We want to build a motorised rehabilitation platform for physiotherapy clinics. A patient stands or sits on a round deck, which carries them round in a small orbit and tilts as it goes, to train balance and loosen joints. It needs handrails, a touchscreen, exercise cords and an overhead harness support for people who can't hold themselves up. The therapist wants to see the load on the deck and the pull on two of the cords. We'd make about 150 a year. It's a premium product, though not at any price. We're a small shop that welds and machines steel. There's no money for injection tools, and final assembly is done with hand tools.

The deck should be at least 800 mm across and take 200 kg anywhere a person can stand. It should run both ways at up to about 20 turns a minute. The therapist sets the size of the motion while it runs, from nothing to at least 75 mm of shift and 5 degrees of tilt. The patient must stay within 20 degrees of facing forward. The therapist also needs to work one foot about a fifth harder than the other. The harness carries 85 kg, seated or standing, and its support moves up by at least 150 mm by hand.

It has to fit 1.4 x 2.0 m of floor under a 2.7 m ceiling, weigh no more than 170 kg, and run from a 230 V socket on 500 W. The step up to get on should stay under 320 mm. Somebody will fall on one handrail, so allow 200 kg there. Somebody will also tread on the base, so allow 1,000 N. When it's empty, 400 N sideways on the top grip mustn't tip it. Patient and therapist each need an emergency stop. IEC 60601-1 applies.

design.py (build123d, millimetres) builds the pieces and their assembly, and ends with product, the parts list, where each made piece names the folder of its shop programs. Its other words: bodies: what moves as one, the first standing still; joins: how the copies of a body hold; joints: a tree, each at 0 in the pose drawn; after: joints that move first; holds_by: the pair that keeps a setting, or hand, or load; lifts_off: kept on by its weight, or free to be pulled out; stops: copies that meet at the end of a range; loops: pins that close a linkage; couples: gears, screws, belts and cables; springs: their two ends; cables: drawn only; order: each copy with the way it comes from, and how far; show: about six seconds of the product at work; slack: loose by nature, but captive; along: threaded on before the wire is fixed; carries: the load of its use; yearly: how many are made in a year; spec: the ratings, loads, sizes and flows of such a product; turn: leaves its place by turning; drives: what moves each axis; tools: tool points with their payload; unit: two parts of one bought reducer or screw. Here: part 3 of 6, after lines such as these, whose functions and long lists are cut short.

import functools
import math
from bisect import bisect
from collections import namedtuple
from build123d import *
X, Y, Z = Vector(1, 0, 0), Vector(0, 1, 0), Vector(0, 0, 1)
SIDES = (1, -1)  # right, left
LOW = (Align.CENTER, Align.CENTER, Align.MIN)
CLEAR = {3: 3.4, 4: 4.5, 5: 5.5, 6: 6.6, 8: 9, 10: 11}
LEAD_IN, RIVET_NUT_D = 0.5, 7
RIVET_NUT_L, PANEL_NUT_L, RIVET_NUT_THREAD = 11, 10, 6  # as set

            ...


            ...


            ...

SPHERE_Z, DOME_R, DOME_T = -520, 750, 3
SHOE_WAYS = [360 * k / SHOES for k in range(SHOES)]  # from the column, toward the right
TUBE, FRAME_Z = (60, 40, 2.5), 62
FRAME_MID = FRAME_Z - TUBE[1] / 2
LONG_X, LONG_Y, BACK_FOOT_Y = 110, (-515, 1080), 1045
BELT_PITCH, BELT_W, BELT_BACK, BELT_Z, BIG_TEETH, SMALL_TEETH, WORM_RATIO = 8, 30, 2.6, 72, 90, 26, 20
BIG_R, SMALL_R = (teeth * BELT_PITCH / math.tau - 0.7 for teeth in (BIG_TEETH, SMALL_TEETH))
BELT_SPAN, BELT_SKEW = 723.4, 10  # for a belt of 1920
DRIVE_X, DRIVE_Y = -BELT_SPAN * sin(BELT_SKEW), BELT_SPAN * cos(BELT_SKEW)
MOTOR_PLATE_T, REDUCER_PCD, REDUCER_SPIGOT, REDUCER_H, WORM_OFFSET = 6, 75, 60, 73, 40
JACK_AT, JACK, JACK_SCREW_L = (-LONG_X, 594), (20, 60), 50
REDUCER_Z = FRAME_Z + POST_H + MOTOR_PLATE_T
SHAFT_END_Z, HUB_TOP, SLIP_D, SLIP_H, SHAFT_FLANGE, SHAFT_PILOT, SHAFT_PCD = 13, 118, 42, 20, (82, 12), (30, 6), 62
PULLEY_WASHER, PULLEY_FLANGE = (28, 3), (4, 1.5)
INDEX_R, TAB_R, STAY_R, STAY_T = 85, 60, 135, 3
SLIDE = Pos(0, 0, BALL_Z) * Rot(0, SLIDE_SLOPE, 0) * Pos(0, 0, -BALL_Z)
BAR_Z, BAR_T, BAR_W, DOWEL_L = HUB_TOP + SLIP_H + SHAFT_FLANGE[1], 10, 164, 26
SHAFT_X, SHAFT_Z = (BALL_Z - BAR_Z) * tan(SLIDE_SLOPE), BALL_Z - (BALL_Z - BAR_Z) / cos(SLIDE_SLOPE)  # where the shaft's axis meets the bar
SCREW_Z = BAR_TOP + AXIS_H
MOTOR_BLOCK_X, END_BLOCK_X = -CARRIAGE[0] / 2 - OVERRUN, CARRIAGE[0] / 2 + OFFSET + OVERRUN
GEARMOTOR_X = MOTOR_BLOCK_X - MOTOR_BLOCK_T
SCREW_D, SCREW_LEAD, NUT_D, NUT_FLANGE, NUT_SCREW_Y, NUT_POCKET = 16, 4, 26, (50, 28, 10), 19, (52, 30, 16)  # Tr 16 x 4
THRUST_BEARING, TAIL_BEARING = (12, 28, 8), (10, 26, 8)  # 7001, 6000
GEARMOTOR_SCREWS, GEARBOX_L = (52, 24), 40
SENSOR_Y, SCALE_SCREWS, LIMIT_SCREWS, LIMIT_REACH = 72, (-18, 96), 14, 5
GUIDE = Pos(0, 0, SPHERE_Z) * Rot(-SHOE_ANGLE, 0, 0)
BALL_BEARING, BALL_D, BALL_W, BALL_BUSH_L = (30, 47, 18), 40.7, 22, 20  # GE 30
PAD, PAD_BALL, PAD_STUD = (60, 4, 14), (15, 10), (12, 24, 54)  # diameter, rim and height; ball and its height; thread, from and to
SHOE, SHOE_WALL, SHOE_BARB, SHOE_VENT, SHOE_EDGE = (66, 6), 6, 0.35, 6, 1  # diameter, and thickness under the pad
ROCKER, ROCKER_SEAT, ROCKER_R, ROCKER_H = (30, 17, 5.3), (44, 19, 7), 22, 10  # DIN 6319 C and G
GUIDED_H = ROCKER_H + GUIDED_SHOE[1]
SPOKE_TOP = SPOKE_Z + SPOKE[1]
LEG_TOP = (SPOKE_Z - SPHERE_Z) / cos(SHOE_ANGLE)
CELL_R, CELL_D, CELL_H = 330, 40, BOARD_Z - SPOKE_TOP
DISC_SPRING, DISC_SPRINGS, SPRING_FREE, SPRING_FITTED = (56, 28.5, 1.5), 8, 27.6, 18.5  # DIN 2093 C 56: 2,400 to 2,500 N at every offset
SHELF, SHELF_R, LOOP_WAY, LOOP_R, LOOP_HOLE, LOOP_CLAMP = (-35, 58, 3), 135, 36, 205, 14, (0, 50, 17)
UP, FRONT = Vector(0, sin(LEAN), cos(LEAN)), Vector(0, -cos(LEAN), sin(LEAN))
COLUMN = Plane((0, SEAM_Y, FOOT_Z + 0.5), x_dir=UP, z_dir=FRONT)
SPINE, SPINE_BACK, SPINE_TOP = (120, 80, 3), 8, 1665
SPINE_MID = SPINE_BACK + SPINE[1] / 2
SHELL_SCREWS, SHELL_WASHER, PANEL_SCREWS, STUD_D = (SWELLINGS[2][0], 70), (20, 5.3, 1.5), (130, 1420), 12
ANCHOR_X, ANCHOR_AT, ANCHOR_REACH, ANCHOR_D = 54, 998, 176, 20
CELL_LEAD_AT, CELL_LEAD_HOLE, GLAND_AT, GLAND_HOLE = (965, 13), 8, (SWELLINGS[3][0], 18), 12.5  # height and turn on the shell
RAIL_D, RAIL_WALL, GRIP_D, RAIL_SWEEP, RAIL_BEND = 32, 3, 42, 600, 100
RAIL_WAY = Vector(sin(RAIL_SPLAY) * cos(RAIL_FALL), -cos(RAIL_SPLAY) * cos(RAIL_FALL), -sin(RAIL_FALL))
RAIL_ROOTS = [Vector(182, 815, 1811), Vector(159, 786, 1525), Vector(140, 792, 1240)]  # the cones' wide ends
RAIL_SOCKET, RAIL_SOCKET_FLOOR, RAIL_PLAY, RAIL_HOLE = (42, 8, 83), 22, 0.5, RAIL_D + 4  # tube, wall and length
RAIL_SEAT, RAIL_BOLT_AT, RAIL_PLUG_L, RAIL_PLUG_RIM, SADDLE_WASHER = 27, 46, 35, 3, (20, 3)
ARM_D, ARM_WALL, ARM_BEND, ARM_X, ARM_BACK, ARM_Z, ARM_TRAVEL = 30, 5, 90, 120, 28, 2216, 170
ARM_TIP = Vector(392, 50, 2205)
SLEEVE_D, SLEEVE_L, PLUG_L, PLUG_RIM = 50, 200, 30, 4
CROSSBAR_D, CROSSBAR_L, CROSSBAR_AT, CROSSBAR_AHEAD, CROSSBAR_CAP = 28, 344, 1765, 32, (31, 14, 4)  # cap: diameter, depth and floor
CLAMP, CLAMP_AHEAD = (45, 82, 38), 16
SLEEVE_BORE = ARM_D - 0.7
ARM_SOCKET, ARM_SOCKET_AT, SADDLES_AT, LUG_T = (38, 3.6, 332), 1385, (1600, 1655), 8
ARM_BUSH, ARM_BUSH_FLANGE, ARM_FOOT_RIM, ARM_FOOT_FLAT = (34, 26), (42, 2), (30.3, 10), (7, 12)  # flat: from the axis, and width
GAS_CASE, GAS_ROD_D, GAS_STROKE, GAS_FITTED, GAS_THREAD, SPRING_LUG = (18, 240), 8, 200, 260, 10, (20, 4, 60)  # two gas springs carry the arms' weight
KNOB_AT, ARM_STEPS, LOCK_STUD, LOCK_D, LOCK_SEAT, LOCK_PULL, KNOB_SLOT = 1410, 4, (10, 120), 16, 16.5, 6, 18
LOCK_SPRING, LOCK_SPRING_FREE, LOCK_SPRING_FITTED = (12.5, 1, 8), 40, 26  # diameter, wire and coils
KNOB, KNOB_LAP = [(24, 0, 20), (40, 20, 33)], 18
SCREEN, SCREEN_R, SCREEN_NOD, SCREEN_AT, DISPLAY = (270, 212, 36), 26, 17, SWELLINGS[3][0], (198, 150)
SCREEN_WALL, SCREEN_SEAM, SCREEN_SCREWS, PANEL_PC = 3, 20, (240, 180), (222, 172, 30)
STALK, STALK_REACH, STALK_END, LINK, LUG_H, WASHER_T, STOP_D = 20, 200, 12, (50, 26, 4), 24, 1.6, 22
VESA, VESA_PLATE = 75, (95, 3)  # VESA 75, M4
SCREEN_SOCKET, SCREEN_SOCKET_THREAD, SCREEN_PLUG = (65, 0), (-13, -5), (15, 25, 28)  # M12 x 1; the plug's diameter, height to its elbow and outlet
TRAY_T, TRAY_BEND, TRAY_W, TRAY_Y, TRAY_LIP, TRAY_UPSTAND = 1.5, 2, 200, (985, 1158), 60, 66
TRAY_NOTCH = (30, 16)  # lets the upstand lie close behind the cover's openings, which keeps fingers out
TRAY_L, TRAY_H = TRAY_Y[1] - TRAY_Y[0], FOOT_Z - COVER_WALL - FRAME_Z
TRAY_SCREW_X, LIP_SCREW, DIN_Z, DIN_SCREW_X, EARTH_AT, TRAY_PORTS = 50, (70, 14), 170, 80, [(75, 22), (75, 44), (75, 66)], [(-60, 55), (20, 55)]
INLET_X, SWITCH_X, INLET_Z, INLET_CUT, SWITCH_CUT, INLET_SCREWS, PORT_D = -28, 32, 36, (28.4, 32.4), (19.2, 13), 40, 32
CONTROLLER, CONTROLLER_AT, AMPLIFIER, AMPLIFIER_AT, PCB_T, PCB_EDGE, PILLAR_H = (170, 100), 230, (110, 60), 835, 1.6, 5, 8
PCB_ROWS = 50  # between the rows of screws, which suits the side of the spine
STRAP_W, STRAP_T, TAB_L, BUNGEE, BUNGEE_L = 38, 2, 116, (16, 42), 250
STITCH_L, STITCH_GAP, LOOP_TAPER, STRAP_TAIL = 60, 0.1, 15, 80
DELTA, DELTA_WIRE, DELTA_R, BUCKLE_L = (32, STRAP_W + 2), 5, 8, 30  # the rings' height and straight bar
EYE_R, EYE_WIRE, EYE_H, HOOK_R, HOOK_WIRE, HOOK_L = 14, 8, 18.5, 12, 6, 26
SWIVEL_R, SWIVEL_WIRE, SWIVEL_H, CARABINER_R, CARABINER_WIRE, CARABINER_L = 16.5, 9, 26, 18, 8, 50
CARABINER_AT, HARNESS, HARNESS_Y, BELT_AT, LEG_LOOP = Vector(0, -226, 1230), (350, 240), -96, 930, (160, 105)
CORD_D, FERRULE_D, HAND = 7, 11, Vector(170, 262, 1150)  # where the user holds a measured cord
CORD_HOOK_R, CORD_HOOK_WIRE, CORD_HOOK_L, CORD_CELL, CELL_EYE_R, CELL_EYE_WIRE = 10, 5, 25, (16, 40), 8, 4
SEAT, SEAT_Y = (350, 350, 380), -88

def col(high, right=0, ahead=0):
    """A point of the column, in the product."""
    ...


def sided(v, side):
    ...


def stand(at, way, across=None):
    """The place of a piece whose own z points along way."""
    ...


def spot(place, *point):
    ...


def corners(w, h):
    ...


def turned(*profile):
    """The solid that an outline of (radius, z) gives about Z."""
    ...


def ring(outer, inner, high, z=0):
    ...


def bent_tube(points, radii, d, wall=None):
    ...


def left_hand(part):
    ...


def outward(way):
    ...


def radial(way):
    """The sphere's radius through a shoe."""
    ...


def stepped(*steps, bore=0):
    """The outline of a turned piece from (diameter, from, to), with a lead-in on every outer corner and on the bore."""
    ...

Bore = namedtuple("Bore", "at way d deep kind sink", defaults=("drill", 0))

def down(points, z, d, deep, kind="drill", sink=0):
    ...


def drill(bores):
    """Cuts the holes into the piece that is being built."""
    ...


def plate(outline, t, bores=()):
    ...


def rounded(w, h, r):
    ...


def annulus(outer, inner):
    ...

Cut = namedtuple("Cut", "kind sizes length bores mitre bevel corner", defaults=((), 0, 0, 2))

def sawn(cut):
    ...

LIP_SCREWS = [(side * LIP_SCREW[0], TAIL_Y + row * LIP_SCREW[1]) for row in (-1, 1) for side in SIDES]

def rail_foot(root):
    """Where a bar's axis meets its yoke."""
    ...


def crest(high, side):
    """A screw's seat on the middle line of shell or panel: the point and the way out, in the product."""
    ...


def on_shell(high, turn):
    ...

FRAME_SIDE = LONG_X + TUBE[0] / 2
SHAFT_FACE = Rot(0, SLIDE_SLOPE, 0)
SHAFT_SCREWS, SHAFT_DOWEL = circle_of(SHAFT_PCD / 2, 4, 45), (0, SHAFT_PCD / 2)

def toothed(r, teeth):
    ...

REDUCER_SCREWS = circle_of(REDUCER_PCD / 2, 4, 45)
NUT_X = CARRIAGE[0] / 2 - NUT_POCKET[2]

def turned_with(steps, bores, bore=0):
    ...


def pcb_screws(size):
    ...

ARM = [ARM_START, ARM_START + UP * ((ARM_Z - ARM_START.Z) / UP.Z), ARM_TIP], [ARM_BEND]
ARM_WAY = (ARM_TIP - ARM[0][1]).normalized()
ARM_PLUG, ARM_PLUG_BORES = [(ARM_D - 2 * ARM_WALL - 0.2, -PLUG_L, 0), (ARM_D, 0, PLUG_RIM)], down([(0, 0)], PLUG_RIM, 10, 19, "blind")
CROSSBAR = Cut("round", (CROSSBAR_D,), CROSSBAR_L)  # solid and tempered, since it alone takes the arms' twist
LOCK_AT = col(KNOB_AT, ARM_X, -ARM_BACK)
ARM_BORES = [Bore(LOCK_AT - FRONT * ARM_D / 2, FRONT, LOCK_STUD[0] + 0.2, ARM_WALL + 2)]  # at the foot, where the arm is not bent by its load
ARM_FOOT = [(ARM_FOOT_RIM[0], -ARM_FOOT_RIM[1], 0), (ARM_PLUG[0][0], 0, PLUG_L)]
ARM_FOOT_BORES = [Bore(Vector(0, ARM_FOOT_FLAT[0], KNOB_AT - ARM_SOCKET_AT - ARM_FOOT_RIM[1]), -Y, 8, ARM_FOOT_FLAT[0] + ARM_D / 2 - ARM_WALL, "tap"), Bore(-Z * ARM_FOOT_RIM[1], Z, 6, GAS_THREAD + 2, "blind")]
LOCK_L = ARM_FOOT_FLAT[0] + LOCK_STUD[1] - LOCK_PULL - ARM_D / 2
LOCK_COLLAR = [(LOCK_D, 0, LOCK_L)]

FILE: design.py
LOCK_COLLAR_BORES = [*down([(0, 0)], LOCK_L, LOCK_STUD[0] + 0.2, LOCK_L), *down([(0, 0)], LOCK_L, LOCK_SPRING[0] + 0.5, LOCK_SPRING_FITTED - LOCK_PULL, "flat")]
KNOB_BORE, KNOB_RECESS = LOCK_D + 0.1, Bore(Z * KNOB[-1][2], -Z, LOCK_D + 2, KNOB[-1][2] - KNOB_LAP, "flat", LOCK_D + 2 + 2 * LEAD_IN)


def make_arm_right():
    """The straps pull the tips inward, so the crossbar's clamp is welded on; arm, clamp and plug are then quenched and tempered as one, to 34 HRC."""
    with BuildPart() as p:
        add(bent_tube(*ARM, ARM_D, ARM_WALL))
        drill(ARM_BORES)
    return p.part


def make_arm_left(): return left_hand(make_arm_right())
def make_arm_plug(): return turned_with(ARM_PLUG, ARM_PLUG_BORES)
def make_crossbar(): return sawn(CROSSBAR)
def make_lock_collar(): return turned_with(LOCK_COLLAR, LOCK_COLLAR_BORES)
def make_lock_spring(): return ring(LOCK_SPRING[0], LOCK_SPRING[0] - 2 * LOCK_SPRING[1], LOCK_SPRING_FITTED)
def make_arm_knob(): return turned_with(KNOB, [KNOB_RECESS], KNOB_BORE)


def make_arm_foot():
    """Its greased rim slides in the socket; it takes the gas spring, and on its flat the lock's stud."""
    with BuildPart() as p:
        add(turned_with(ARM_FOOT, ARM_FOOT_BORES))
        with Locations(ARM_FOOT_BORES[0].at):
            Box(ARM_D, ARM_D, ARM_FOOT_FLAT[1], align=(Align.CENTER, Align.MIN, Align.CENTER), mode=Mode.SUBTRACT)
    return p.part


# The clamp's z is the arm's axis, and -y is forward
CLAMP_ARM_BORE = Bore(Z * CLAMP[2] / 2, -Z, ARM_D + 0.3, CLAMP[2])
CLAMP_BAR_BORE = Bore(Vector(CLAMP[0] / 2, -CROSSBAR_AHEAD, 0), -X, CROSSBAR_D + 0.3, CLAMP[0])
CLAMP_SCREW_BORES = [Bore(-Y * (CLAMP[1] / 2 + CLAMP_AHEAD), Y, 8, 12, "tap")]
CLAMP_CORNER = 8


def make_cross_clamp():
    with BuildPart() as p:
        extrude(Pos(0, -CLAMP_AHEAD) * rounded(*CLAMP[:2], CLAMP_CORNER), CLAMP[2] / 2, both=True)
        drill([CLAMP_ARM_BORE, CLAMP_BAR_BORE, *CLAMP_SCREW_BORES])
    return p.part


# ---------------------------------------------------------------- screen

def hinge_bar(reach):
    return Cut("rect", (STALK, STALK), reach + STALK_END, [Bore(Vector(STALK / 2, 0, reach), -X, 8.1, STALK, "ream")])


SCREEN_STALK, SCREEN_LUG = hinge_bar(STALK_REACH + SPINE_BACK), hinge_bar(LUG_H - VESA_PLATE[1])


def make_screen_stalk(): return sawn(SCREEN_STALK)
def make_screen_lug(): return sawn(SCREEN_LUG)
def make_screen_plate(): return plate(rounded(VESA_PLATE[0], VESA_PLATE[0], 10), VESA_PLATE[1], down(corners(VESA, VESA), VESA_PLATE[1], CLEAR[4], VESA_PLATE[1]))


def make_screen_link():
    with BuildSketch() as s:
        SlotCenterToCenter(*LINK[:2])
    return plate(s.sketch, LINK[2], down([(k * LINK[0] / 2, 0) for k in (-1, 0, 1)], LINK[2], 8.3, LINK[2]))


LINK_STOP, LINK_STOP_BORE = [(STOP_D - 0.1, 0, STALK + 2 * WASHER_T)], 8.2


def make_link_stop():
    """Spaces the links; the ends of stalk and lug stop on it."""
    return turned_with(LINK_STOP, [], LINK_STOP_BORE)


def screen_case():
    """Back and bezel as one hollow body, with the four posts that join them."""
    w, h, t = SCREEN
    with BuildPart() as p:
        for inset, mode in ((0, Mode.ADD), (SCREEN_WALL, Mode.SUBTRACT)):
            with BuildPart(mode=mode) as body:
                extrude(Pos(0, 0, inset) * rounded(w - 2 * inset, h - 2 * inset, SCREEN_R - inset), t - 2 * inset)
                fillet(body.edges().filter_by(Plane.XY), 9 - inset)
        with Locations([(x, y, 1) for x, y in corners(*SCREEN_SCREWS)]):
            Cylinder(5.5, t - 2, align=LOW)
    return p.part


def make_screen_back():
    with BuildPart() as p:
        add(screen_case())
        split(bisect_by=Plane.XY.offset(SCREEN_SEAM), keep=Keep.BOTTOM)
        with BuildSketch():
            with Locations((0, 68)), GridLocations(10, 0, 15, 1):
                SlotOverall(22, 3, rotation=90)  # vents
        extrude(amount=SCREEN_WALL, mode=Mode.SUBTRACT)
        with Locations((-SCREEN[0] / 2, 0, 13)):
            Box(12, 16, 9, mode=Mode.SUBTRACT)  # USB A
        drill([*down(corners(VESA, VESA), SCREEN_WALL, CLEAR[4], SCREEN_WALL), *down([SCREEN_SOCKET], SCREEN_WALL, 14, SCREEN_WALL),
               *down(corners(*SCREEN_SCREWS), SCREEN_SEAM, 4, 5), *down(corners(*SCREEN_SCREWS), SCREEN_SEAM - 4, 7.5, SCREEN_SEAM)])
    return p.part


def make_screen_bezel():
    with BuildPart() as p:
        add(screen_case())
        split(bisect_by=Plane.XY.offset(SCREEN_SEAM))
        extrude(Pos(0, 0, SCREEN[2] - SCREEN_WALL) * rounded(*DISPLAY, 4), SCREEN_WALL, mode=Mode.SUBTRACT)
        chamfer(p.faces().sort_by(Axis.Z)[-1].inner_wires()[0].edges(), 1.5)
        drill([Bore(Vector(x, y, SCREEN_SEAM), Z, 2.8, 11, "flat") for x, y in corners(*SCREEN_SCREWS)])
    return p.part


# ---------------------------------------------------------------- electrics

TRAY_WALL_HOLES = [*((side * DIN_SCREW_X, DIN_Z, 6.4) for side in SIDES), *((*at, 6.4) for at in EARTH_AT), *((x, z, PORT_D) for x, z in TRAY_PORTS)]
TRAY_LIP_HOLES = [(x, y - TRAY_Y[0], 6.4) for x, y in LIP_SCREWS]
TRAY_FLOOR_HOLES = [(side * TRAY_SCREW_X, BACK_FOOT_Y - TRAY_Y[0], CLEAR[5]) for side in SIDES]
INLET_HOLES = [(INLET_X + side * INLET_SCREWS / 2, INLET_Z, 4.2) for side in SIDES]


def make_tray():
    """Its origin is the outer corner between wall and floor."""
    t = TRAY_T
    outer = [(TRAY_LIP, TRAY_H), (0, TRAY_H), (0, 0), (TRAY_L, 0), (TRAY_L, TRAY_UPSTAND)]
    inner = [(TRAY_L - t, TRAY_UPSTAND), (TRAY_L - t, t), (t, t), (t, TRAY_H - t), (TRAY_LIP, TRAY_H - t)]
    with BuildPart() as p:
        with BuildSketch(Plane.YZ) as s:
            Polygon(*outer, *inner, align=None)
            for points, r in ((outer, TRAY_BEND + t), (inner, TRAY_BEND)):
                fillet([s.vertices().sort_by_distance((*at, 0))[0] for at in points[1:-1]], r)
        extrude(amount=TRAY_W / 2, both=True)
        with Locations(*((side * TRAY_W / 2, TRAY_L, 0) for side in SIDES)):
            Box(2 * TRAY_NOTCH[0], 2 * TRAY_NOTCH[1], TRAY_UPSTAND, align=LOW, mode=Mode.SUBTRACT)
        for x, (w, h) in ((INLET_X, INLET_CUT), (SWITCH_X, SWITCH_CUT)):
            with Locations((x, TRAY_L, INLET_Z)):
                Box(w, 4 * t, h, mode=Mode.SUBTRACT)
        drill([*(Bore(Vector(x, 0, z), Y, d, t) for x, z, d in TRAY_WALL_HOLES), *(Bore(Vector(x, TRAY_L, z), -Y, d, t) for x, z, d in INLET_HOLES),
               *(Bore(Vector(x, y, z), -Z, d, t) for z, holes in ((TRAY_H, TRAY_LIP_HOLES), (t, TRAY_FLOOR_HOLES)) for x, y, d in holes)])
    return p.part


def bare_board(size):
    with BuildSketch() as s:
        Rectangle(*size)
    return plate(s.sketch, PCB_T, down(pcb_screws(size), PCB_T, 3.2, PCB_T))


def make_controller_board(): return bare_board(CONTROLLER)
def make_amplifier_board(): return bare_board(AMPLIFIER)


# ---------------------------------------------------------------- straps

ARM_EYE = ARM_TIP + ARM_WAY * (PLUG_RIM + SWIVEL_H)
HARNESS_TOP = CARABINER_AT + Y.cross(ARM_EYE - CARABINER_AT).cross(Y).normalized() * CARABINER_R
STRAP_WAY = (HARNESS_TOP - ARM_EYE).normalized()
STRAP_FACE = ARM_WAY.cross(STRAP_WAY).normalized()  # outward and down
STRAP_ACROSS = STRAP_WAY.cross(STRAP_FACE)
HANGING = STRAP_ACROSS.cross(STRAP_ACROSS.cross(Z)).normalized()
# down the strap from the eye's middle: snap hook, ring, tab, buckle, strap and the ring on the harness's hook
LINK_PLAY, FOLD_R = 0.15, DELTA_WIRE / 2 + 0.1
HOOK_AT = SWIVEL_R - (SWIVEL_WIRE + HOOK_WIRE) / 2 - LINK_PLAY + HOOK_R
TOP_RING_AT = HOOK_AT + HOOK_L + HOOK_R - (HOOK_WIRE + DELTA_WIRE) / 2 - LINK_PLAY + DELTA[0]
BUCKLE_AT = TOP_RING_AT + TAB_L
LOW_RING_AT = (HARNESS_TOP - ARM_EYE).length + (CARABINER_WIRE + DELTA_WIRE) / 2 + LINK_PLAY - DELTA[0]
TAPER_L = (FOLD_R * (1 + cos(LOOP_TAPER)) - (FOLD_R + STRAP_T) * (1 - cos(LOOP_TAPER)) - STITCH_GAP) / sin(LOOP_TAPER)
END_LOOP_L, TAB_LAP = STITCH_L + (2 * FOLD_R + STRAP_T) * sin(LOOP_TAPER) + TAPER_L * cos(LOOP_TAPER), (STRAP_T + STITCH_GAP) / 2
# each straight's length, and the angle and inner radius of the fold after it
STRAP = [(STITCH_L, LOOP_TAPER, FOLD_R), (TAPER_L, -180 - LOOP_TAPER, FOLD_R), (LOW_RING_AT - BUCKLE_AT - BUCKLE_L, HANGING.get_angle(STRAP_WAY) - 180, FOLD_R), (STRAP_TAIL, 0, 0)]
TAB = [((TAB_L + STITCH_L) / 2, -180, FOLD_R), (TAB_L, -180, FOLD_R + TAB_LAP), ((TAB_L + STITCH_L) / 2, 0, 0)]


def webbing(legs):
    """Starts along x on z = 0; a positive angle folds it up. Where it lies double it is box-stitched."""
    edges, at, way = [], Z * STRAP_T / 2, X
    for length, angle, r in legs:
        edges.append(Edge.make_line(at, at + way * length))
        at = edges[-1] @ 1
        if angle:
            arm = way.cross(Y) * math.copysign(r + STRAP_T / 2, angle)
            edges.append(Edge.make_three_point_arc(*(at + arm - arm.rotate(Axis.Y, -angle * k / 2) for k in range(3))))
            at, way = edges[-1] @ 1, way.rotate(Axis.Y, -angle)
    with BuildPart() as p:
        with BuildSketch(Plane.YZ):
            Rectangle(STRAP_W, STRAP_T, align=(Align.CENTER, Align.MIN))
        sweep(path=Wire(edges))
    return p.part


def make_strap():
    """Pulled through its buckle, it raises the harness for a standing patient."""
    return webbing(STRAP)


def make_strap_tab(): return webbing(TAB)


# ---------------------------------------------------------------- standard parts

def headed(d, length, head, key, top):
    """A screw from its head's outline, with a hexagon socket."""
    with BuildPart() as p:
        add(turned((0, -length), (d / 2 - 0.5, -length), (d / 2, 0.5 - length), *head, (0, top)))
        with BuildSketch(Plane.XY.offset(top)):
            RegularPolygon(key / 2, 6, major_radius=False)
        extrude(amount=-0.4 * d, mode=Mode.SUBTRACT)
    return p.part


def cap_screw(d, length):
    across, key = {3: (5.5, 2.5), 4: (7, 3), 5: (8.5, 4), 6: (10, 5), 8: (13, 6), 10: (16, 8)}[d]
    return headed(d, length, [(d / 2, 0), (across / 2, 0), (across / 2, 0.9 * d), (across / 2 - 0.08 * d, d)], key, d)


def button_screw(d, length):
    across, key = {4: (7.6, 2.5), 5: (9.5, 3), 6: (10.5, 4)}[d]
    return headed(d, length, [(d / 2, 0), (across / 2, 0), (across / 2, 0.08 * d), (0.42 * across, 0.3 * d), (0.24 * across, 0.55 * d)], key, 0.55 * d)


def sunk_screw(d, length): return headed(d, length, [(d / 2, -0.62 * d), (1.12 * d, 0)], {5: 3, 6: 4, 8: 5}[d], 0)
def set_screw(d, length): return headed(d, length, [(d / 2, 0)], d / 2, 0)
def shoulder_screw(length): return headed(6, 11, [(3, 0), (3.98, 0), (3.98, length), (6.5, length), (6.5, length + 5.5)], 4, length + 5.5)
def lock_stud(d, length): return headed(8, 13, [(4, 0), (d / 2 - 0.02, 0), (d / 2 - 0.02, length), (8, length), (8, length + 7)], 5, length + 7)
def wood_screw(d, length): return turned((0, -length), (d / 2, 1.2 * d - length), (d / 2, -d / 2), (d, 0), (0, 0))
def tapping_screw(d, length): return turned((0, -length), (d / 2, 0.8 * d - length), (d / 2, 0), (0.95 * d, 0), (0.95 * d, 0.48 * d), (0.62 * d, 0.83 * d), (0, 0.83 * d))
def clinch_nut(d, shank, across, high): return turned((d / 2, -0.9), (shank / 2, -0.9), (shank / 2, 0), (across / 2, 0), (across / 2, high), (d / 2, high))


def rivet_nut(length, *head):
    """M5; the bulge that setting raises behind the wall is left off"""
    return turned((2.5, -length), (RIVET_NUT_D / 2, -length), *head, (2.5, head[-1][1]))


def make_rivet_nut(): return rivet_nut(RIVET_NUT_L, (RIVET_NUT_D / 2, -0.5), (RIVET_NUT_D / 2 + 0.5, 0))
def make_panel_rivet_nut(): return rivet_nut(PANEL_NUT_L, (RIVET_NUT_D / 2, 0), (5, 0), (5, 1))


def make_loop_clamp():
    """Takes the pull of the deck's cable off its plug."""
    high = LOOP_CLAMP[2]
    with BuildPart() as p:
        add(turned((0, -3), (1.5, -3), (1.5, 0), (3.5, 0), (3.5, high - 2.8), (0, high - 2.8)))
        add(stand((0, 0, high), Y) * ring(10, 5, 8, -4))
    return p.part


def grommet(hole, t, bore):
    r, lip = hole / 2, hole / 16
    return turned((bore / 2, -t - 1.5), (r + lip, -t - 1.5), (r + lip, -t), (r, -t), (r, 0), (r + 2, 0), (r + 2, 1.5), (bore / 2, 1.5))


def hex_nut(d, flats, high, collar=0):
    with BuildPart() as p:
        with BuildSketch():
            RegularPolygon(flats / 2, 6, major_radius=False)
        extrude(amount=high)
        if collar:
            Cylinder(flats / 2 - 0.5, high + collar, align=LOW)
        Cylinder(d / 2, high + collar, align=LOW, mode=Mode.SUBTRACT)
    return p.part


def make_jack_screw():
    with BuildPart() as p:
        add(hex_nut(8, 13, 5.3))
        add(turned(*stepped((8, -JACK_SCREW_L, 0), (12, 0, 5.3))))
    return p.part


def make_saddle_washer():
    """Its origin is on the axis of the socket, which runs along x."""
    d, t = SADDLE_WASHER
    with BuildPart() as p:
        add(ring(d, 8.4, RAIL_SOCKET[0] / 2 + t))
        Cylinder(RAIL_SOCKET[0] / 2, 2 * d, rotation=(0, 90, 0), mode=Mode.SUBTRACT)
    return p.part


def make_disc_springs():
    """Stacked singly, face to face."""
    outer, inner, t = DISC_SPRING[0] / 2, DISC_SPRING[1] / 2, DISC_SPRING[2]
    high, land = SPRING_FITTED / DISC_SPRINGS, 1
    pairs = [(2 * k + 1) * high for k in range(DISC_SPRINGS // 2)]
    outside = [at for z in pairs for at in ((outer, z - t), (outer, z + t), (inner + land, z + high))]
    inside = [at for z in pairs for at in ((inner, z - high + t), (outer - land, z), (inner, z + high - t))]
    return turned((inner, 0), (inner + land, 0), *outside, (inner, SPRING_FITTED), *inside[::-1])


def inner_ring(bore, outside, wide): return ring(bore + 0.32 * (outside - bore), bore, wide)
def outer_ring(bore, outside, wide): return ring(outside, bore + 0.32 * (outside - bore) + 0.1, wide)


def make_pillar():
    with BuildPart() as p:
        add(hex_nut(3, 5.5, PILLAR_H))
        with Locations((0, 0, -5)):
            Cylinder(1.5, 7, align=LOW)
    return p.part


def make_foot():
    return turned((0, 0), (24, 0), (24, 6), (12, 12), (6, 12), (6, 52), (0, 52))


def bearing_nut(d, face, across, high, slot):
    with BuildPart() as p:
        add(turned((d / 2, 0), (face / 2, 0), (across / 2, 2), (across / 2, high), (d / 2, high)))
        with PolarLocations(across / 2, 4):
            Box(4, slot, high, align=LOW, mode=Mode.SUBTRACT)
    return p.part


def parallel_key(w, h, length):
    with BuildSketch() as s:
        SlotOverall(length, w)
    return plate(s.sketch, h)


# ---------------------------------------------------------------- bought units of the drives

SMALL_KEY, OUTPUT_D = (6, 6, 25), 18
PULLEY_Z = BELT_Z - 2.5


def make_small_pulley():
    high, flange_r, t = BELT_W + 5, SMALL_R + PULLEY_FLANGE[0], PULLEY_FLANGE[1]
    with BuildPart() as p:
        add(turned((OUTPUT_D / 2, 0), (flange_r, 0), (flange_r, t), (OUTPUT_D, t), (OUTPUT_D, high - t), (flange_r, high - t), (flange_r, high), (OUTPUT_D / 2, high)))
        with BuildSketch(Plane.XY.offset(t)):
            add(toothed(SMALL_R, SMALL_TEETH))
            Circle(OUTPUT_D, mode=Mode.SUBTRACT)
        extrude(amount=high - 2 * t)
        with Locations((OUTPUT_D / 2, 0, 0)):
            Box(5.6, SMALL_KEY[0], high, align=LOW, mode=Mode.SUBTRACT)
    return p.part


def make_belt():
    """The back of the belt; its teeth lie in the pulleys' grooves"""
    slope = math.degrees(math.asin((BIG_R - SMALL_R) / BELT_SPAN))
    with BuildSketch() as s:
        for more, mode in ((BELT_BACK, Mode.ADD), (0.02, Mode.SUBTRACT)):
            a, b = BIG_R + more, SMALL_R + more
            big, small = [(a * sin(slope), side * a * cos(slope)) for side in SIDES], [(BELT_SPAN + b * sin(slope), side * b * cos(slope)) for side in SIDES]
            with BuildLine():
                ThreePointArc(big[0], (-a, 0), big[1])
                Line(big[1], small[1])
                ThreePointArc(small[1], (BELT_SPAN + b, 0), small[0])
                Line(small[0], big[0])
            make_face(mode=mode)
    return plate(s.sketch, BELT_W)


# The gearmotor's origin is on its output axis, in its mounting face; the motor's parts have their z along the worm
WORM = Pos(0, WORM_OFFSET, REDUCER_H / 2) * Rot(0, 90, 0)


def make_reducer_case():
    with BuildPart() as p:
        extrude(Pos(0, 10.5) * rounded(100, 121, 14), REDUCER_H)
        add(ring(REDUCER_SPIGOT, 20, 2.5, -2.5))
        add(WORM * turned((0, 45), (30, 45), (30, 61), (52.5, 61), (52.5, 70), (0, 70)))
        add(turned((0, -3), (12.55, -3), (12.55, 26.4), (33, 26.4), (33, 46.6), (12.55, 46.6), (12.55, 68), (0, 68)), mode=Mode.SUBTRACT)
        add(WORM * turned((0, -42), (9.05, -42), (9.05, 70), (0, 70)), mode=Mode.SUBTRACT)
        drill([Bore(Vector(x, y, 0), Z, 6, 13, "flat") for x, y in REDUCER_SCREWS])
    return p.part


OUTPUT_END = PULLEY_Z + 0.5 - REDUCER_Z

SMALL_KEY_SEAT = Plane((OUTPUT_D / 2 - 3.5, 0, BELT_Z + BELT_W / 2 - REDUCER_Z), x_dir=Z, z_dir=X)


def make_reducer_wheel():
    shoulder = PULLEY_Z + BELT_W + 5 - REDUCER_Z
    with BuildPart() as p:
        add(turned(*stepped((OUTPUT_D, OUTPUT_END, shoulder), (25, shoulder, 26.5), (61, 26.5, 46.5), (25, 46.5, 67))))
        add(SMALL_KEY_SEAT * parallel_key(*SMALL_KEY), mode=Mode.SUBTRACT)
        drill([Bore(Z * OUTPUT_END, Z, 6, 16, "flat")])
    return p.part


def make_orbit_motor():
    with BuildPart() as p:
        add(turned((9.05, 70), (52.5, 70), (52.5, 80), (61, 88), (61, 245), (50, 255), (9.05, 255), (9.05, 225.1), (35.3, 225.1), (35.3, 104.9), (9.05, 104.9)))
        with Locations((0, 0, 95)), PolarLocations(64, 24):
            Box(11, 2.5, 145, align=LOW)
        with Locations((-80, 0, 145)):
            Box(45, 76, 80)  # terminal box
    return p.part


def make_orbit_rotor(): return turned(*stepped((18, -41, 105), (70, 105, 225), (18, 225, 262), (74, 262, 268), (18, 268, 295), (8, 295, 322)))
def make_orbit_brake(): return turned((9.1, 255), (45, 255), (45, 295), (9.1, 295), (9.1, 268.2), (38, 268.2), (38, 261.8), (9.1, 261.8))
def make_orbit_encoder(): return turned((10, 295), (29, 295), (29, 326), (26, 329), (0, 329), (0, 323), (4.1, 323), (4.1, 296), (10, 296))


def make_slip_ring_rotor():
    with BuildPart() as p:
        add(turned((SLIP_D / 2 + 0.05, 0), (28, 0), (28, 12), (50, 12), (50, SLIP_H - 1), (26, SLIP_H - 1), (26, SLIP_H), (SLIP_D / 2 + 1, SLIP_H), (SLIP_D / 2 + 0.05, SLIP_H - 1)))
        drill(down([tuple(spot(SHAFT_FACE, *SHAFT_DOWEL, -SHAFT_FLANGE[1] - 3))[:2]], SLIP_H, 6.5, 6, "flat"))
    return p.part


def make_slip_ring_stator():
    with BuildPart() as p:
        add(ring(100, 56.1, 11.9))
        with Locations((0, 4 - TAB_R, 0)):
            Box(16, 24, 2, align=LOW)
        drill(down([(0, -TAB_R)], 2, CLEAR[3], 2))
    return p.part


def make_index_sensor():
    return turned((0, -12), (4, -12), (4, 30.5), (0, 30.5))


# The lead screw's origin is the gearmotor's face, and its z runs toward the far block
def make_lead_screw():
    far, collar = END_BLOCK_X - GEARMOTOR_X, 2 * THRUST_BEARING[2]
    with BuildPart() as p:
        add(turned(*stepped((10, -36, -8), (THRUST_BEARING[0], -8, collar), (SCREW_D, collar, far - 1), (TAIL_BEARING[0], far - 1, far + 10))))
        with Locations((9, 0, -36)):
            Box(10, 10, 27, align=LOW, mode=Mode.SUBTRACT)
    return p.part


def make_lead_nut():
    with BuildPart() as p:
        extrude(rounded(*NUT_FLANGE[:2], 7), NUT_FLANGE[2])
        add(ring(NUT_D, SCREW_D, 30, -30))
        drill([*down([(0, 0)], NUT_FLANGE[2], SCREW_D + 0.1, 40), *down([(side * NUT_SCREW_Y, -6) for side in SIDES], NUT_FLANGE[2], CLEAR[5], NUT_FLANGE[2])])
    return p.part


def make_offset_motor():
    """Its z points away from the motor block, and y up."""
    with BuildPart() as p:
        Cylinder(26, GEARBOX_L, align=LOW)
        extrude(rounded(GEARMOTOR_SCREWS[0] + 11, GEARMOTOR_SCREWS[1] + 11, 5), GEARBOX_L)
        add(stand((24, -25, 28), -X) * turned((0, 0), (11, 0), (11, 57), (26, 60), (26, 150), (20, 156), (0, 156)))
        add(turned((0, 0), (12, 0), (12, 9.9), (15.05, 9.9), (15.05, 36.1), (7, 36.1), (7, 38), (0, 38)), mode=Mode.SUBTRACT)
        drill(down(corners(*GEARMOTOR_SCREWS), GEARBOX_L, CLEAR[5], GEARBOX_L))
    return p.part


def make_offset_output():
    with BuildSketch() as s:
        add(annulus(30, 10.04))
        with Locations((5.02, 0)):
            Rectangle(2, 10)
    return plate(s.sketch, 26)


def flat_sensor(length, span, high):
    return plate(rounded(length, 16, 2), high, down([(side * span / 2, 0) for side in SIDES], high, CLEAR[4], high))


def make_position_sensor(): return flat_sensor(SCALE_SCREWS[1] - SCALE_SCREWS[0] + 12, SCALE_SCREWS[1] - SCALE_SCREWS[0], 12)
def make_limit_switch(): return flat_sensor(26, LIMIT_SCREWS, 12)


def make_ball():
    with BuildPart() as p:
        Sphere(BALL_D / 2)
        add(ring(50, BALL_BEARING[0], BALL_W, -BALL_W / 2), mode=Mode.INTERSECT)
    return p.part


def make_ball_race():
    with BuildPart() as p:
        Cylinder(BALL_BEARING[1] / 2, BALL_BEARING[2])
        Sphere(BALL_D / 2 + 0.05, mode=Mode.SUBTRACT)
    return p.part


# Both parts of the actuator have their origin in their eye, and lie along x
def make_actuator_case():
    with BuildPart() as p:
        with BuildSketch(Plane.YZ.offset(-38)):
            SlotCenterPoint((17.5, 0), (0, 0), 34)
        extrude(amount=26)
        add(stand((-38, 0, 0), -X) * ring(28, 14.1, 82))
        add(stand((-38, 35, 0), -X) * turned((0, 0), (16, 0), (16, 58), (13, 61), (0, 61)))
        with BuildSketch():
            SlotCenterPoint((-4, 0), (0, 0), 17)
        extrude(amount=5.9, both=True)
        Hole(4.02)
    return p.part


def make_actuator_rod():
    with BuildPart() as p:
        Cylinder(9, 11.8)
        add(stand((0, 0, 0), X) * turned((0, 6), (5, 6), (5, 11), (7, 13), (7, 130), (0, 130)))
        Hole(4.02)
    return p.part


def make_load_cell():
    r = CELL_D / 2
    return turned((0, 13), (4, 13), (4, 0), (15, 0), (15, 3), (r, 3), (r, CELL_H - 8), (12, CELL_H - 8), (12, CELL_H - 5), (r + 5, CELL_H - 5), (r + 5, CELL_H), (4, CELL_H), (4, CELL_H - 16), (0, CELL_H - 16))


# Both parts of the levelling pad have their origin in its sole
def make_shoe_pad():
    (d, rim, high), (ball, at) = PAD, PAD_BALL
    with BuildPart() as p:
        add(turned((0, 0), (d / 2 - LEAD_IN, 0), (d / 2, LEAD_IN), (d / 2, rim), (ball - 3, high), (0, high)))
        with Locations((0, 0, at)):
            Sphere(ball / 2 + 0.02, mode=Mode.SUBTRACT)
    return p.part


def make_shoe_stud():
    (d, start, end), (ball, at) = PAD_STUD, PAD_BALL
    with BuildPart() as p:
        add(turned(*stepped((d - 2, at, start - 1), (d, start - 1, end))))
        add(Pos(0, 0, start - 6) * hex_nut(d - 4, 14, 6))
        with Locations((0, 0, at)):
            Sphere(ball / 2)
    return p.part


# The spherical washer and its seat have their origin on the leg's end
ROCKER_CENTRE = ROCKER[2] - math.sqrt(ROCKER_R ** 2 - (ROCKER[1] / 2) ** 2)


def make_rocker_washer():
    with BuildPart() as p:
        add(ring(*ROCKER[:2], ROCKER_H))
        with Locations((0, 0, ROCKER_CENTRE)):
            Sphere(ROCKER_R, mode=Mode.INTERSECT)
    return p.part


def make_rocker_seat():
    outer, inner, t = ROCKER_SEAT
    apex = ROCKER_CENTRE + ROCKER_R / cos(30)
    with BuildPart() as p:
        add(ring(outer, inner, t, ROCKER_H - t))
        Cone(apex / tan(30), 0, apex, align=LOW, mode=Mode.SUBTRACT)
    return p.part


# ---------------------------------------------------------------- bought electrics

def make_din_rail():
    """EN 60715, 35 x 7.5."""
    half = [(12.5, 1), (12.5, 7.5), (17.5, 7.5), (17.5, 6.5), (13.5, 6.5), (13.5, 0)]
    with BuildPart() as p:
        with BuildSketch(Plane.YZ):
            Polygon(*half, *((-y, z) for y, z in half[::-1]), align=None)
        extrude(amount=TRAY_W / 2, both=True)
        drill(down([(side * DIN_SCREW_X, 0) for side in SIDES], 1, CLEAR[5], 1))
    return p.part


def rail_unit(w, h, deep):
    """A case that clips on the rail, with a row of terminals above and below."""
    with BuildPart() as p:
        with Locations((0, 0, 4)):
            Box(w, h, deep - 25, align=LOW)
            Box(w, h - 30, deep, align=LOW)
            Box(w, 33.6, 2.5, align=LOW, mode=Mode.SUBTRACT)
        with Locations((0, 0, 6.5)):
            Box(w, 35, 1, align=LOW, mode=Mode.SUBTRACT)
        with Locations((0, 0, deep - 21)), GridLocations(7, h - 15, int(w // 7), 2):
            Cylinder(2, 8, mode=Mode.SUBTRACT)
    return p.part


RAIL_UNITS = {"Inverter": (-62, (72, 142, 106)), "Power supply": (0, (40, 125, 110)), "Safety relay": (36, (22.5, 100, 110)), "Contactor": (74, (45, 60, 60))}


def make_inverter(): return rail_unit(*RAIL_UNITS["Inverter"][1])
def make_power_supply(): return rail_unit(*RAIL_UNITS["Power supply"][1])
def make_safety_relay(): return rail_unit(*RAIL_UNITS["Safety relay"][1])
def make_contactor(): return rail_unit(*RAIL_UNITS["Contactor"][1])


def make_mains_inlet():
    """IEC 60320 C14."""
    with BuildPart() as p:
        extrude(rounded(INLET_SCREWS + 9, 36, 4), 3)
        extrude(rounded(INLET_CUT[0] - 0.4, INLET_CUT[1] - 0.4, 2), -45)
        extrude(Pos(0, 4, 3) * rounded(24.5, 16.5, 3), -17, mode=Mode.SUBTRACT)
        with Locations((-7, 2, -14), (7, 2, -14), (0, 6, -14)):
            Box(2, 4, 14, align=LOW)
        drill(down([(side * INLET_SCREWS / 2, 0) for side in SIDES], 3, CLEAR[3], 3))
    return p.part


def make_mains_switch():
    with BuildPart() as p:
        Box(21, 15, 2, align=LOW)
        Box(16.6, 10, 4.5, align=LOW)
        with Locations((0, 0, -17)):
            Box(19, 12.8, 17, align=LOW)
        with Locations((0, 0, -TRAY_T - 3)):
            Box(20.2, 6, 3, align=LOW)
    return p.part


def make_stop_button():
    return turned((0, -40), (10, -40), (10, -14), (11, -14), (11, 0), (15, 0), (15, 9), (9, 9), (9, 16), (20, 16), (20, 23), (15, 28), (0, 30))


def make_reset_button():
    return turned((0, -40), (10, -40), (10, -14), (11, -14), (11, 0), (15, 0), (15, 9), (11, 9), (11, 8), (0, 8))


def make_earth_lug():
    with BuildSketch() as s:
        SlotCenterPoint((5, 0), (0, 0), 10)
    return plate(s.sketch, 1, down([(0, 0)], 1, 5.3, 1))


def make_panel_computer():
    with BuildPart() as p:
        extrude(rounded(*PANEL_PC[:2], 8), PANEL_PC[2])
        with Locations((-PANEL_PC[0] / 2 - 8, 0, 10)):
            Box(22, 15, 8)  # USB socket
        with Locations((*SCREEN_SOCKET, SCREEN_SOCKET_THREAD[0])):
            Cylinder(6, -SCREEN_SOCKET_THREAD[0], align=LOW)  # M12 socket, IEC 61076-2-101
        drill([Bore(Vector(x, y, 0), Z, 4, 8, "flat") for x, y in corners(VESA, VESA)])
    return p.part


def make_screen_plug():
    """Its origin is the foot of its socket, and its lead leaves toward -y."""
    (d, elbow, outlet), (tip, mouth) = SCREEN_PLUG, SCREEN_SOCKET_THREAD
    r = d / 2
    with BuildPart() as p:
        add(turned((0, -elbow - r), (r - 1, -elbow - r), (r, 1 - elbow - r), (r, mouth), (6, mouth), (6, tip - 0.5), (0, tip - 0.5)))
        add(stand((0, 0, -elbow), -Y) * turned((0, 0), (6, 0), (6, outlet - 10), (4, outlet), (0, outlet)))
    return p.part


def make_screen_gland():
    with BuildPart() as p:
        add(turned((3.25, -8), (6, -8), (6, 5.5), (8.35, 5.5), (8.35, 16), (6, 22), (3.25, 22)))
        add(hex_nut(8, 15, 3.5))
    return p.part


# ---------------------------------------------------------------- bought fittings and accessories

def make_eye_bolt():
    """DIN 580 M8; the eye's axis is x."""
    with BuildPart() as p:
        add(turned((0, -13), (4, -13), (4, 0), (10, 0), (10, 3), (6, 6), (0, 6)))
        with Locations(Pos(0, 0, EYE_H) * Rot(0, 90, 0) * Rot(0, 0, 180)):
            Torus(EYE_R, EYE_WIRE / 2)
    return p.part


def make_swivel_eye():
    """M10; it turns into the line of the pull. The eye's axis is x."""
    with BuildPart() as p:
        add(turned((0, -15), (5, -15), (5, 0), (13, 0), (13, 5), (8, 10), (0, 10)))
        with Locations(Pos(0, 0, SWIVEL_H) * Rot(0, 90, 0) * Rot(0, 0, 180)):
            Torus(SWIVEL_R, SWIVEL_WIRE / 2)
    return p.part


def wire_link(r, straight, wire):
    with BuildPart() as p:
        with BuildSketch(Plane((straight / 2, r, 0), z_dir=X)):
            Circle(wire / 2)
        with BuildLine():
            Line((0, r), (straight, r))
            CenterArc((straight, 0), r, 90, -180)
            Line((straight, -r), (0, -r))
            CenterArc((0, 0), r, 270, -180)
        sweep()
    return p.part


def gated_hook(r, straight, wire):
    with BuildPart() as p:
        add(wire_link(r, straight, wire))
        with Locations(Pos(5, r) * Rot(0, 0, 30)):
            Box(0.6, 2 * wire, 2 * wire, mode=Mode.SUBTRACT)  # the gate's nose
    return p.part


def make_strap_ring():
    """A delta ring that points along x; its origin is the middle of its straight bar."""
    high, bar = DELTA
    with BuildSketch() as s:
        Polygon((DELTA_R, -bar / 2), (high - DELTA_R, 0), (DELTA_R, bar / 2), align=None)
        offset(amount=DELTA_R)
    with BuildPart() as p:
        with BuildSketch(Plane.XZ):
            Circle(DELTA_WIRE / 2)
        sweep(path=s.sketch.wire())
    return p.part


def make_buckle():
    """The tab goes round its first bar, and the strap round the second, on which the sprung cam presses it."""
    wide, cam_r = STRAP_W + 2, 5
    cam_x = BUCKLE_L - FOLD_R - STRAP_T - cam_r + 0.3
    with BuildPart() as p:
        with BuildSketch(Plane.XZ):
            for x, z, r in ((0, TAB_LAP, DELTA_WIRE / 2 + TAB_LAP), (BUCKLE_L, 0, FOLD_R), (cam_x, 0, cam_r)):
                with Locations((x, z)):
                    Circle(r)
            Polygon((cam_x - 3, 0), (cam_x + 2, 0), (cam_x + 2, 9), (2, 11), (2, 9), (cam_x - 3, 7), align=None)  # thumb lever
        extrude(amount=wide / 2, both=True)
        with BuildSketch(Plane.XZ.offset(wide / 2), Plane.XZ.offset(-wide / 2 - 2.5)):
            with Locations((BUCKLE_L / 2, 1)):
                SlotCenterToCenter(BUCKLE_L, 16)
        extrude(amount=2.5)
    return p.part


def make_snap_hook(): return gated_hook(HOOK_R, HOOK_L, HOOK_WIRE)
def make_harness_hook(): return gated_hook(CARABINER_R, CARABINER_L, CARABINER_WIRE)
def make_bungee_ring(): return wire_link(18, 4, 4)
def make_arm_sleeve(): return turned((SLEEVE_BORE / 2, 0), (SLEEVE_D / 2 - 4, 0), (SLEEVE_D / 2, 4), (SLEEVE_D / 2, SLEEVE_L - 4), (SLEEVE_D / 2 - 4, SLEEVE_L), (SLEEVE_BORE / 2, SLEEVE_L))


def make_crossbar_cap():
    d, deep, floor = CROSSBAR_CAP
    with BuildPart() as p:
        add(turned((0, 0), (CROSSBAR_D / 2 - 0.2, 0), (CROSSBAR_D / 2 - 0.2, -deep), (d / 2, -deep), (d / 2, floor), (0, floor)))
        fillet(p.edges().group_by(Axis.Z)[-1], floor + 1)
    return p.part


def make_arm_bush():
    (d, long), (flange, t), r = ARM_BUSH, ARM_BUSH_FLANGE, ARM_D / 2 + 0.1
    return turned((r, t - long), (d / 2 + 0.04, t - long), (d / 2 + 0.04, 0), (flange / 2, 0), (flange / 2, t), (r, t))


# Both parts of the gas spring have their origin under the arm's foot
def make_gas_spring():
    r, long, bore = GAS_CASE[0] / 2, GAS_CASE[1], GAS_ROD_D / 2 + 0.05
    return turned((0, GAS_THREAD), (3, GAS_THREAD), (3, 0), (r, 0), (r, -long), (bore, -long), (bore, -r), (0, -r))


def make_gas_spring_rod():
    r, low, top = GAS_ROD_D / 2, -GAS_FITTED, GAS_STROKE - GAS_CASE[1]
    return turned((0, low - GAS_THREAD), (3, low - GAS_THREAD), (3, low), (r, low), (r, top), (0, top))


def make_bungee():
    """Elastic in tubular webbing, stitched over the strap's tail."""
    thick, wide = BUNGEE
    with BuildPart() as p:
        extrude(rounded(thick, wide, 7), BUNGEE_L - 20)
        Box(STRAP_T, STRAP_W, STITCH_L, align=LOW, mode=Mode.SUBTRACT)
        extrude(Pos(0, 0, STITCH_L) * rounded(thick - 2 * STRAP_T, STRAP_W, 5), BUNGEE_L - STITCH_L - 34, mode=Mode.SUBTRACT)
        with Locations((0, 0, BUNGEE_L - 30)):
            Box(3, 32, 30, align=LOW)
        drill([Bore(Vector(2, 0, BUNGEE_L - 8), -X, 4.4, 4)])
    return p.part


def make_harness():
    """Waist belt, two shoulder loops that cross on chest and back, hip straps with leg loops, and the back pad with the hook's loop; its origin is in the belt's middle."""
    (wide, deep), (leg, drop) = HARNESS, LEG_LOOP
    with BuildPart() as p:
        with BuildSketch():
            RectangleRounded(wide + 1, deep + 1, 100)
            RectangleRounded(wide - 7, deep - 7, 96, mode=Mode.SUBTRACT)
        extrude(amount=24, both=True)
        for side, inset in zip(SIDES, (0, 2)):
            with BuildSketch(Plane((-side * 26, 0, 195), x_dir=(side * sin(36), 0, cos(36)), z_dir=(cos(36), 0, -side * sin(36)))):
                RectangleRounded(500, deep - inset, 105)
                RectangleRounded(492, deep - 8 - inset, 101, mode=Mode.SUBTRACT)
            extrude(amount=20, both=True)
        with BuildSketch(Plane.XZ.offset(deep / 2 - 6)):
            with Locations((0, 232)):
                RectangleRounded(76, 130, 24)
        extrude(amount=8)
        with Locations(*((side * (wide - 3) / 2, 0, -drop) for side in SIDES)):
            Box(4, 36, drop, align=LOW)
        for side in SIDES:
            add(stand((side * (wide - leg) / 2, 0, -drop), Y) * ring(leg, leg - 6, 32, -16))
        add(stand(CARABINER_AT - HARNESS_PLACE.position - Z * (CARABINER_L + CARABINER_R + 1), X) * ring(22, 14, 14, -7))
    return p.part


HARNESS_PLACE = Pos(0, HARNESS_Y, BELT_AT)


def make_cord_loop():
    """A webbing loop round the rail, with the clip for a cord; z is the rail's axis and x points down."""
    with BuildPart() as p:
        add(ring(RAIL_D + 7, RAIL_D, 26, -13))
        with Locations((RAIL_D / 2 + 1, 0, 0)):
            Box(45, 6, 20, align=(Align.MIN, Align.CENTER, Align.CENTER))
        add(stand((RAIL_D / 2 + 40, 0, 0), X) * turned((0, 0), (8, 0), (8, 30), (4, 45), (0, 45)))
    return p.part


def make_cord_handle():
    """A stirrup that hangs from its origin."""
    with BuildPart() as p:
        with BuildSketch(Plane.XZ):
            Polygon((-5, 0), (-62, -72), (-62, -100), (62, -100), (62, -72), (5, 0), align=None)
            Polygon((0, -3), (-58, -74), (-58, -96), (58, -96), (58, -74), align=None, mode=Mode.SUBTRACT)
        extrude(amount=7, both=True)
        with Locations(Pos(0, 0, -96) * Rot(0, 90, 0)):
            Cylinder(12, 112)
        add(turned((0, -2), (FERRULE_D / 2, -2), (FERRULE_D / 2, 14), (CORD_D / 2, 14), (CORD_D / 2, 0), (0, 0)))
    return p.part


ANCHOR_EYE = col(ANCHOR_AT, ANCHOR_X, ANCHOR_REACH + EYE_H)
ANCHOR = ANCHOR_EYE + X.cross(HAND - ANCHOR_EYE).cross(X).normalized() * EYE_R
CORD_WAY = (HAND - ANCHOR).normalized()
CORD_DOWN = X.cross(CORD_WAY).normalized()
# along the cord from the eye bolt: snap hook, the load cell's first eye, and the cord's loop in its second
CORD_HOOK_AT = CORD_HOOK_R - (EYE_WIRE + CORD_HOOK_WIRE) / 2 - LINK_PLAY
CORD_CELL_AT = CORD_HOOK_AT + CORD_HOOK_L + CORD_HOOK_R - (CORD_HOOK_WIRE + CELL_EYE_WIRE) / 2 - LINK_PLAY + CELL_EYE_R
CELL_SPAN = CORD_CELL[1] + 2 * CELL_EYE_R - CELL_EYE_WIRE / 2
CORD_LOOP_AT = CORD_CELL_AT + CELL_SPAN + CELL_EYE_R


def make_cord_cell():
    """It hangs between hook and cord, and so always lies in the line of the pull. The eyes' axes are x."""
    with BuildPart() as p:
        add(turned(*stepped((CORD_CELL[0], (CELL_SPAN - CORD_CELL[1]) / 2, (CELL_SPAN + CORD_CELL[1]) / 2))))
        with Locations(Rot(0, 90, 0), Pos(0, 0, CELL_SPAN) * Rot(0, -90, 0)):
            Torus(CELL_EYE_R, CELL_EYE_WIRE / 2)
    return p.part


def make_cord_hook(): return gated_hook(CORD_HOOK_R, CORD_HOOK_L, CORD_HOOK_WIRE)


def make_measured_cord():
    """Stretched from the handle to its loop round the load cell's eye."""
    reach = (ANCHOR - HAND).length - CORD_LOOP_AT
    with BuildPart() as p:
        Cylinder(CORD_D / 2, reach - CELL_EYE_WIRE, align=LOW)
        add(Pos(0, 0, reach) * Rot(90, 0, 0) * ring(14, CELL_EYE_WIRE, 5, -2.5))
    return p.part


def make_cord_ball():
    with BuildPart() as p:
        Sphere(15)
        Hole(FERRULE_D / 2)
    return p.part


def make_seat_cube():
    with BuildPart() as p:
        Box(*SEAT, align=LOW)
        fillet(p.edges(), 14)
    return p.part


# ---------------------------------------------------------------- where the copies stand

def both(at, way, across=None):
    """A place on the right and its like on the left."""
    return [stand(sided(Vector(at), side), sided(Vector(way), side), None if across is None else sided(Vector(across), side)) for side in SIDES]


def on(place, points, z=0, flip=False):
    return [place * Pos(x, y, z) * Rot(180 * flip, 0, 0) for x, y in points]


def outrigger_places(way):
    return both(outward(way) * (FRAME_SIDE / sin(way)) + Z * FRAME_MID, outward(way), Z.cross(outward(way)))


def hung(along, out=0, way=1):
    """A place on each strap, with x down it or up it, and z outward."""
    return both(ARM_EYE + STRAP_WAY * along + STRAP_FACE * out, STRAP_FACE, STRAP_WAY * way)


def high_of(at):
    return (at - COLUMN.origin).dot(UP)


FLOOR, OVER = Location(), Rot(180, 0, 0)
DRIVE, SHAFT_PLACE, BAR, SLIDER = Pos(DRIVE_X, DRIVE_Y, REDUCER_Z), Pos(0, 0, SHAFT_Z), SLIDE * Pos(0, 0, BAR_Z), SLIDE * Pos(0, 0, SCREW_Z)
GEARMOTOR, LEAD, NUT = SLIDER * stand(X * GEARMOTOR_X, -X, -Y), SLIDER * stand(X * GEARMOTOR_X, X, Y), SLIDER * stand(X * NUT_X, X, Y)
GUIDE_LEG_END = GUIDE * Pos(0, 0, DOME_R + GUIDED_H) * OVER
PAD_PLACES = [stand(Z * SPHERE_Z + radial(way) * (DOME_R + SHOE[1]), radial(way)) for way in SHOE_WAYS[1:]]
LEG_PLACES = [stand(Z * SPHERE_Z + radial(way) * LEG_TOP, -radial(way), -Z) for way in SHOE_WAYS]
SHELF_PLACE = Rot(0, 0, -LOOP_WAY) * Pos(0, SHELF_R, SPOKE_TOP)
# two boards sit on the spine's right side, behind the rear panel
BOARD_SEATS = [*((stand(col(at, SPINE[0] / 2, (size[1] - PCB_ROWS) / 2 - PCB_EDGE - SPINE_MID), X, UP), size) for at, size in ((CONTROLLER_AT, CONTROLLER), (AMPLIFIER_AT, AMPLIFIER))),
               (SHELF_PLACE * Pos(0, 0, SHELF[2]), AMPLIFIER)]
RAIL_FEET = [place for root in RAIL_ROOTS for place in both(rail_foot(root), RAIL_WAY, FRONT)]
LEAD_SOCKET = RAIL_FEET[3]
RAIL_BOLTS = [place * stand((RAIL_PLAY, 0, RAIL_BOLT_AT), -X, Z) for place in RAIL_FEET]
YOKES = [stand(col(high_of(rail_foot(root)) + 14, 0, -SPINE_BACK), FRONT) for root in RAIL_ROOTS]
COLLARS = [[stand(sided(root, side), sided(RAIL_WAY, side), Z.cross(sided(RAIL_WAY, side))) for side in SIDES] for root in RAIL_ROOTS]
CLAMPS = [stand(col(CROSSBAR_AT, side * ARM_X, -ARM_BACK), UP) for side in SIDES]
LOCKS, ARM_SEATS = both(LOCK_AT, -FRONT), [stand(col(ARM_SOCKET_AT, side * ARM_X, -ARM_BACK), UP) for side in SIDES]
LOCK_SPRING_AT = ARM_FOOT_FLAT[0] + LOCK_STUD[1] - LOCK_SPRING_FITTED
SHOULDER, WRIST = col(SCREEN_AT, 0, STALK_REACH), col(SCREEN_AT, 0, STALK_REACH + LINK[0])
GAZE = Vector(0, -cos(SCREEN_NOD), -sin(SCREEN_NOD))
SCREEN_PLACE, LINK_X = stand(WRIST + GAZE * LUG_H, GAZE), STALK / 2 + WASHER_T
GLAND, SCREEN_PLUG_PLACE = on_shell(*GLAND_AT), SCREEN_PLACE * Pos(*SCREEN_SOCKET, SCREEN_WALL)
SHELL_SEATS = [stand(*crest(high, 1)) for high in SHELL_SCREWS]
TRAY = Pos(0, TRAY_Y[0], FRAME_Z)
TRAY_FACE, UPSTAND_FACE = stand((0, TRAY_Y[0] + TRAY_T, FRAME_Z), Y), stand((0, TRAY_Y[1], FRAME_Z), Y)  # their y points down
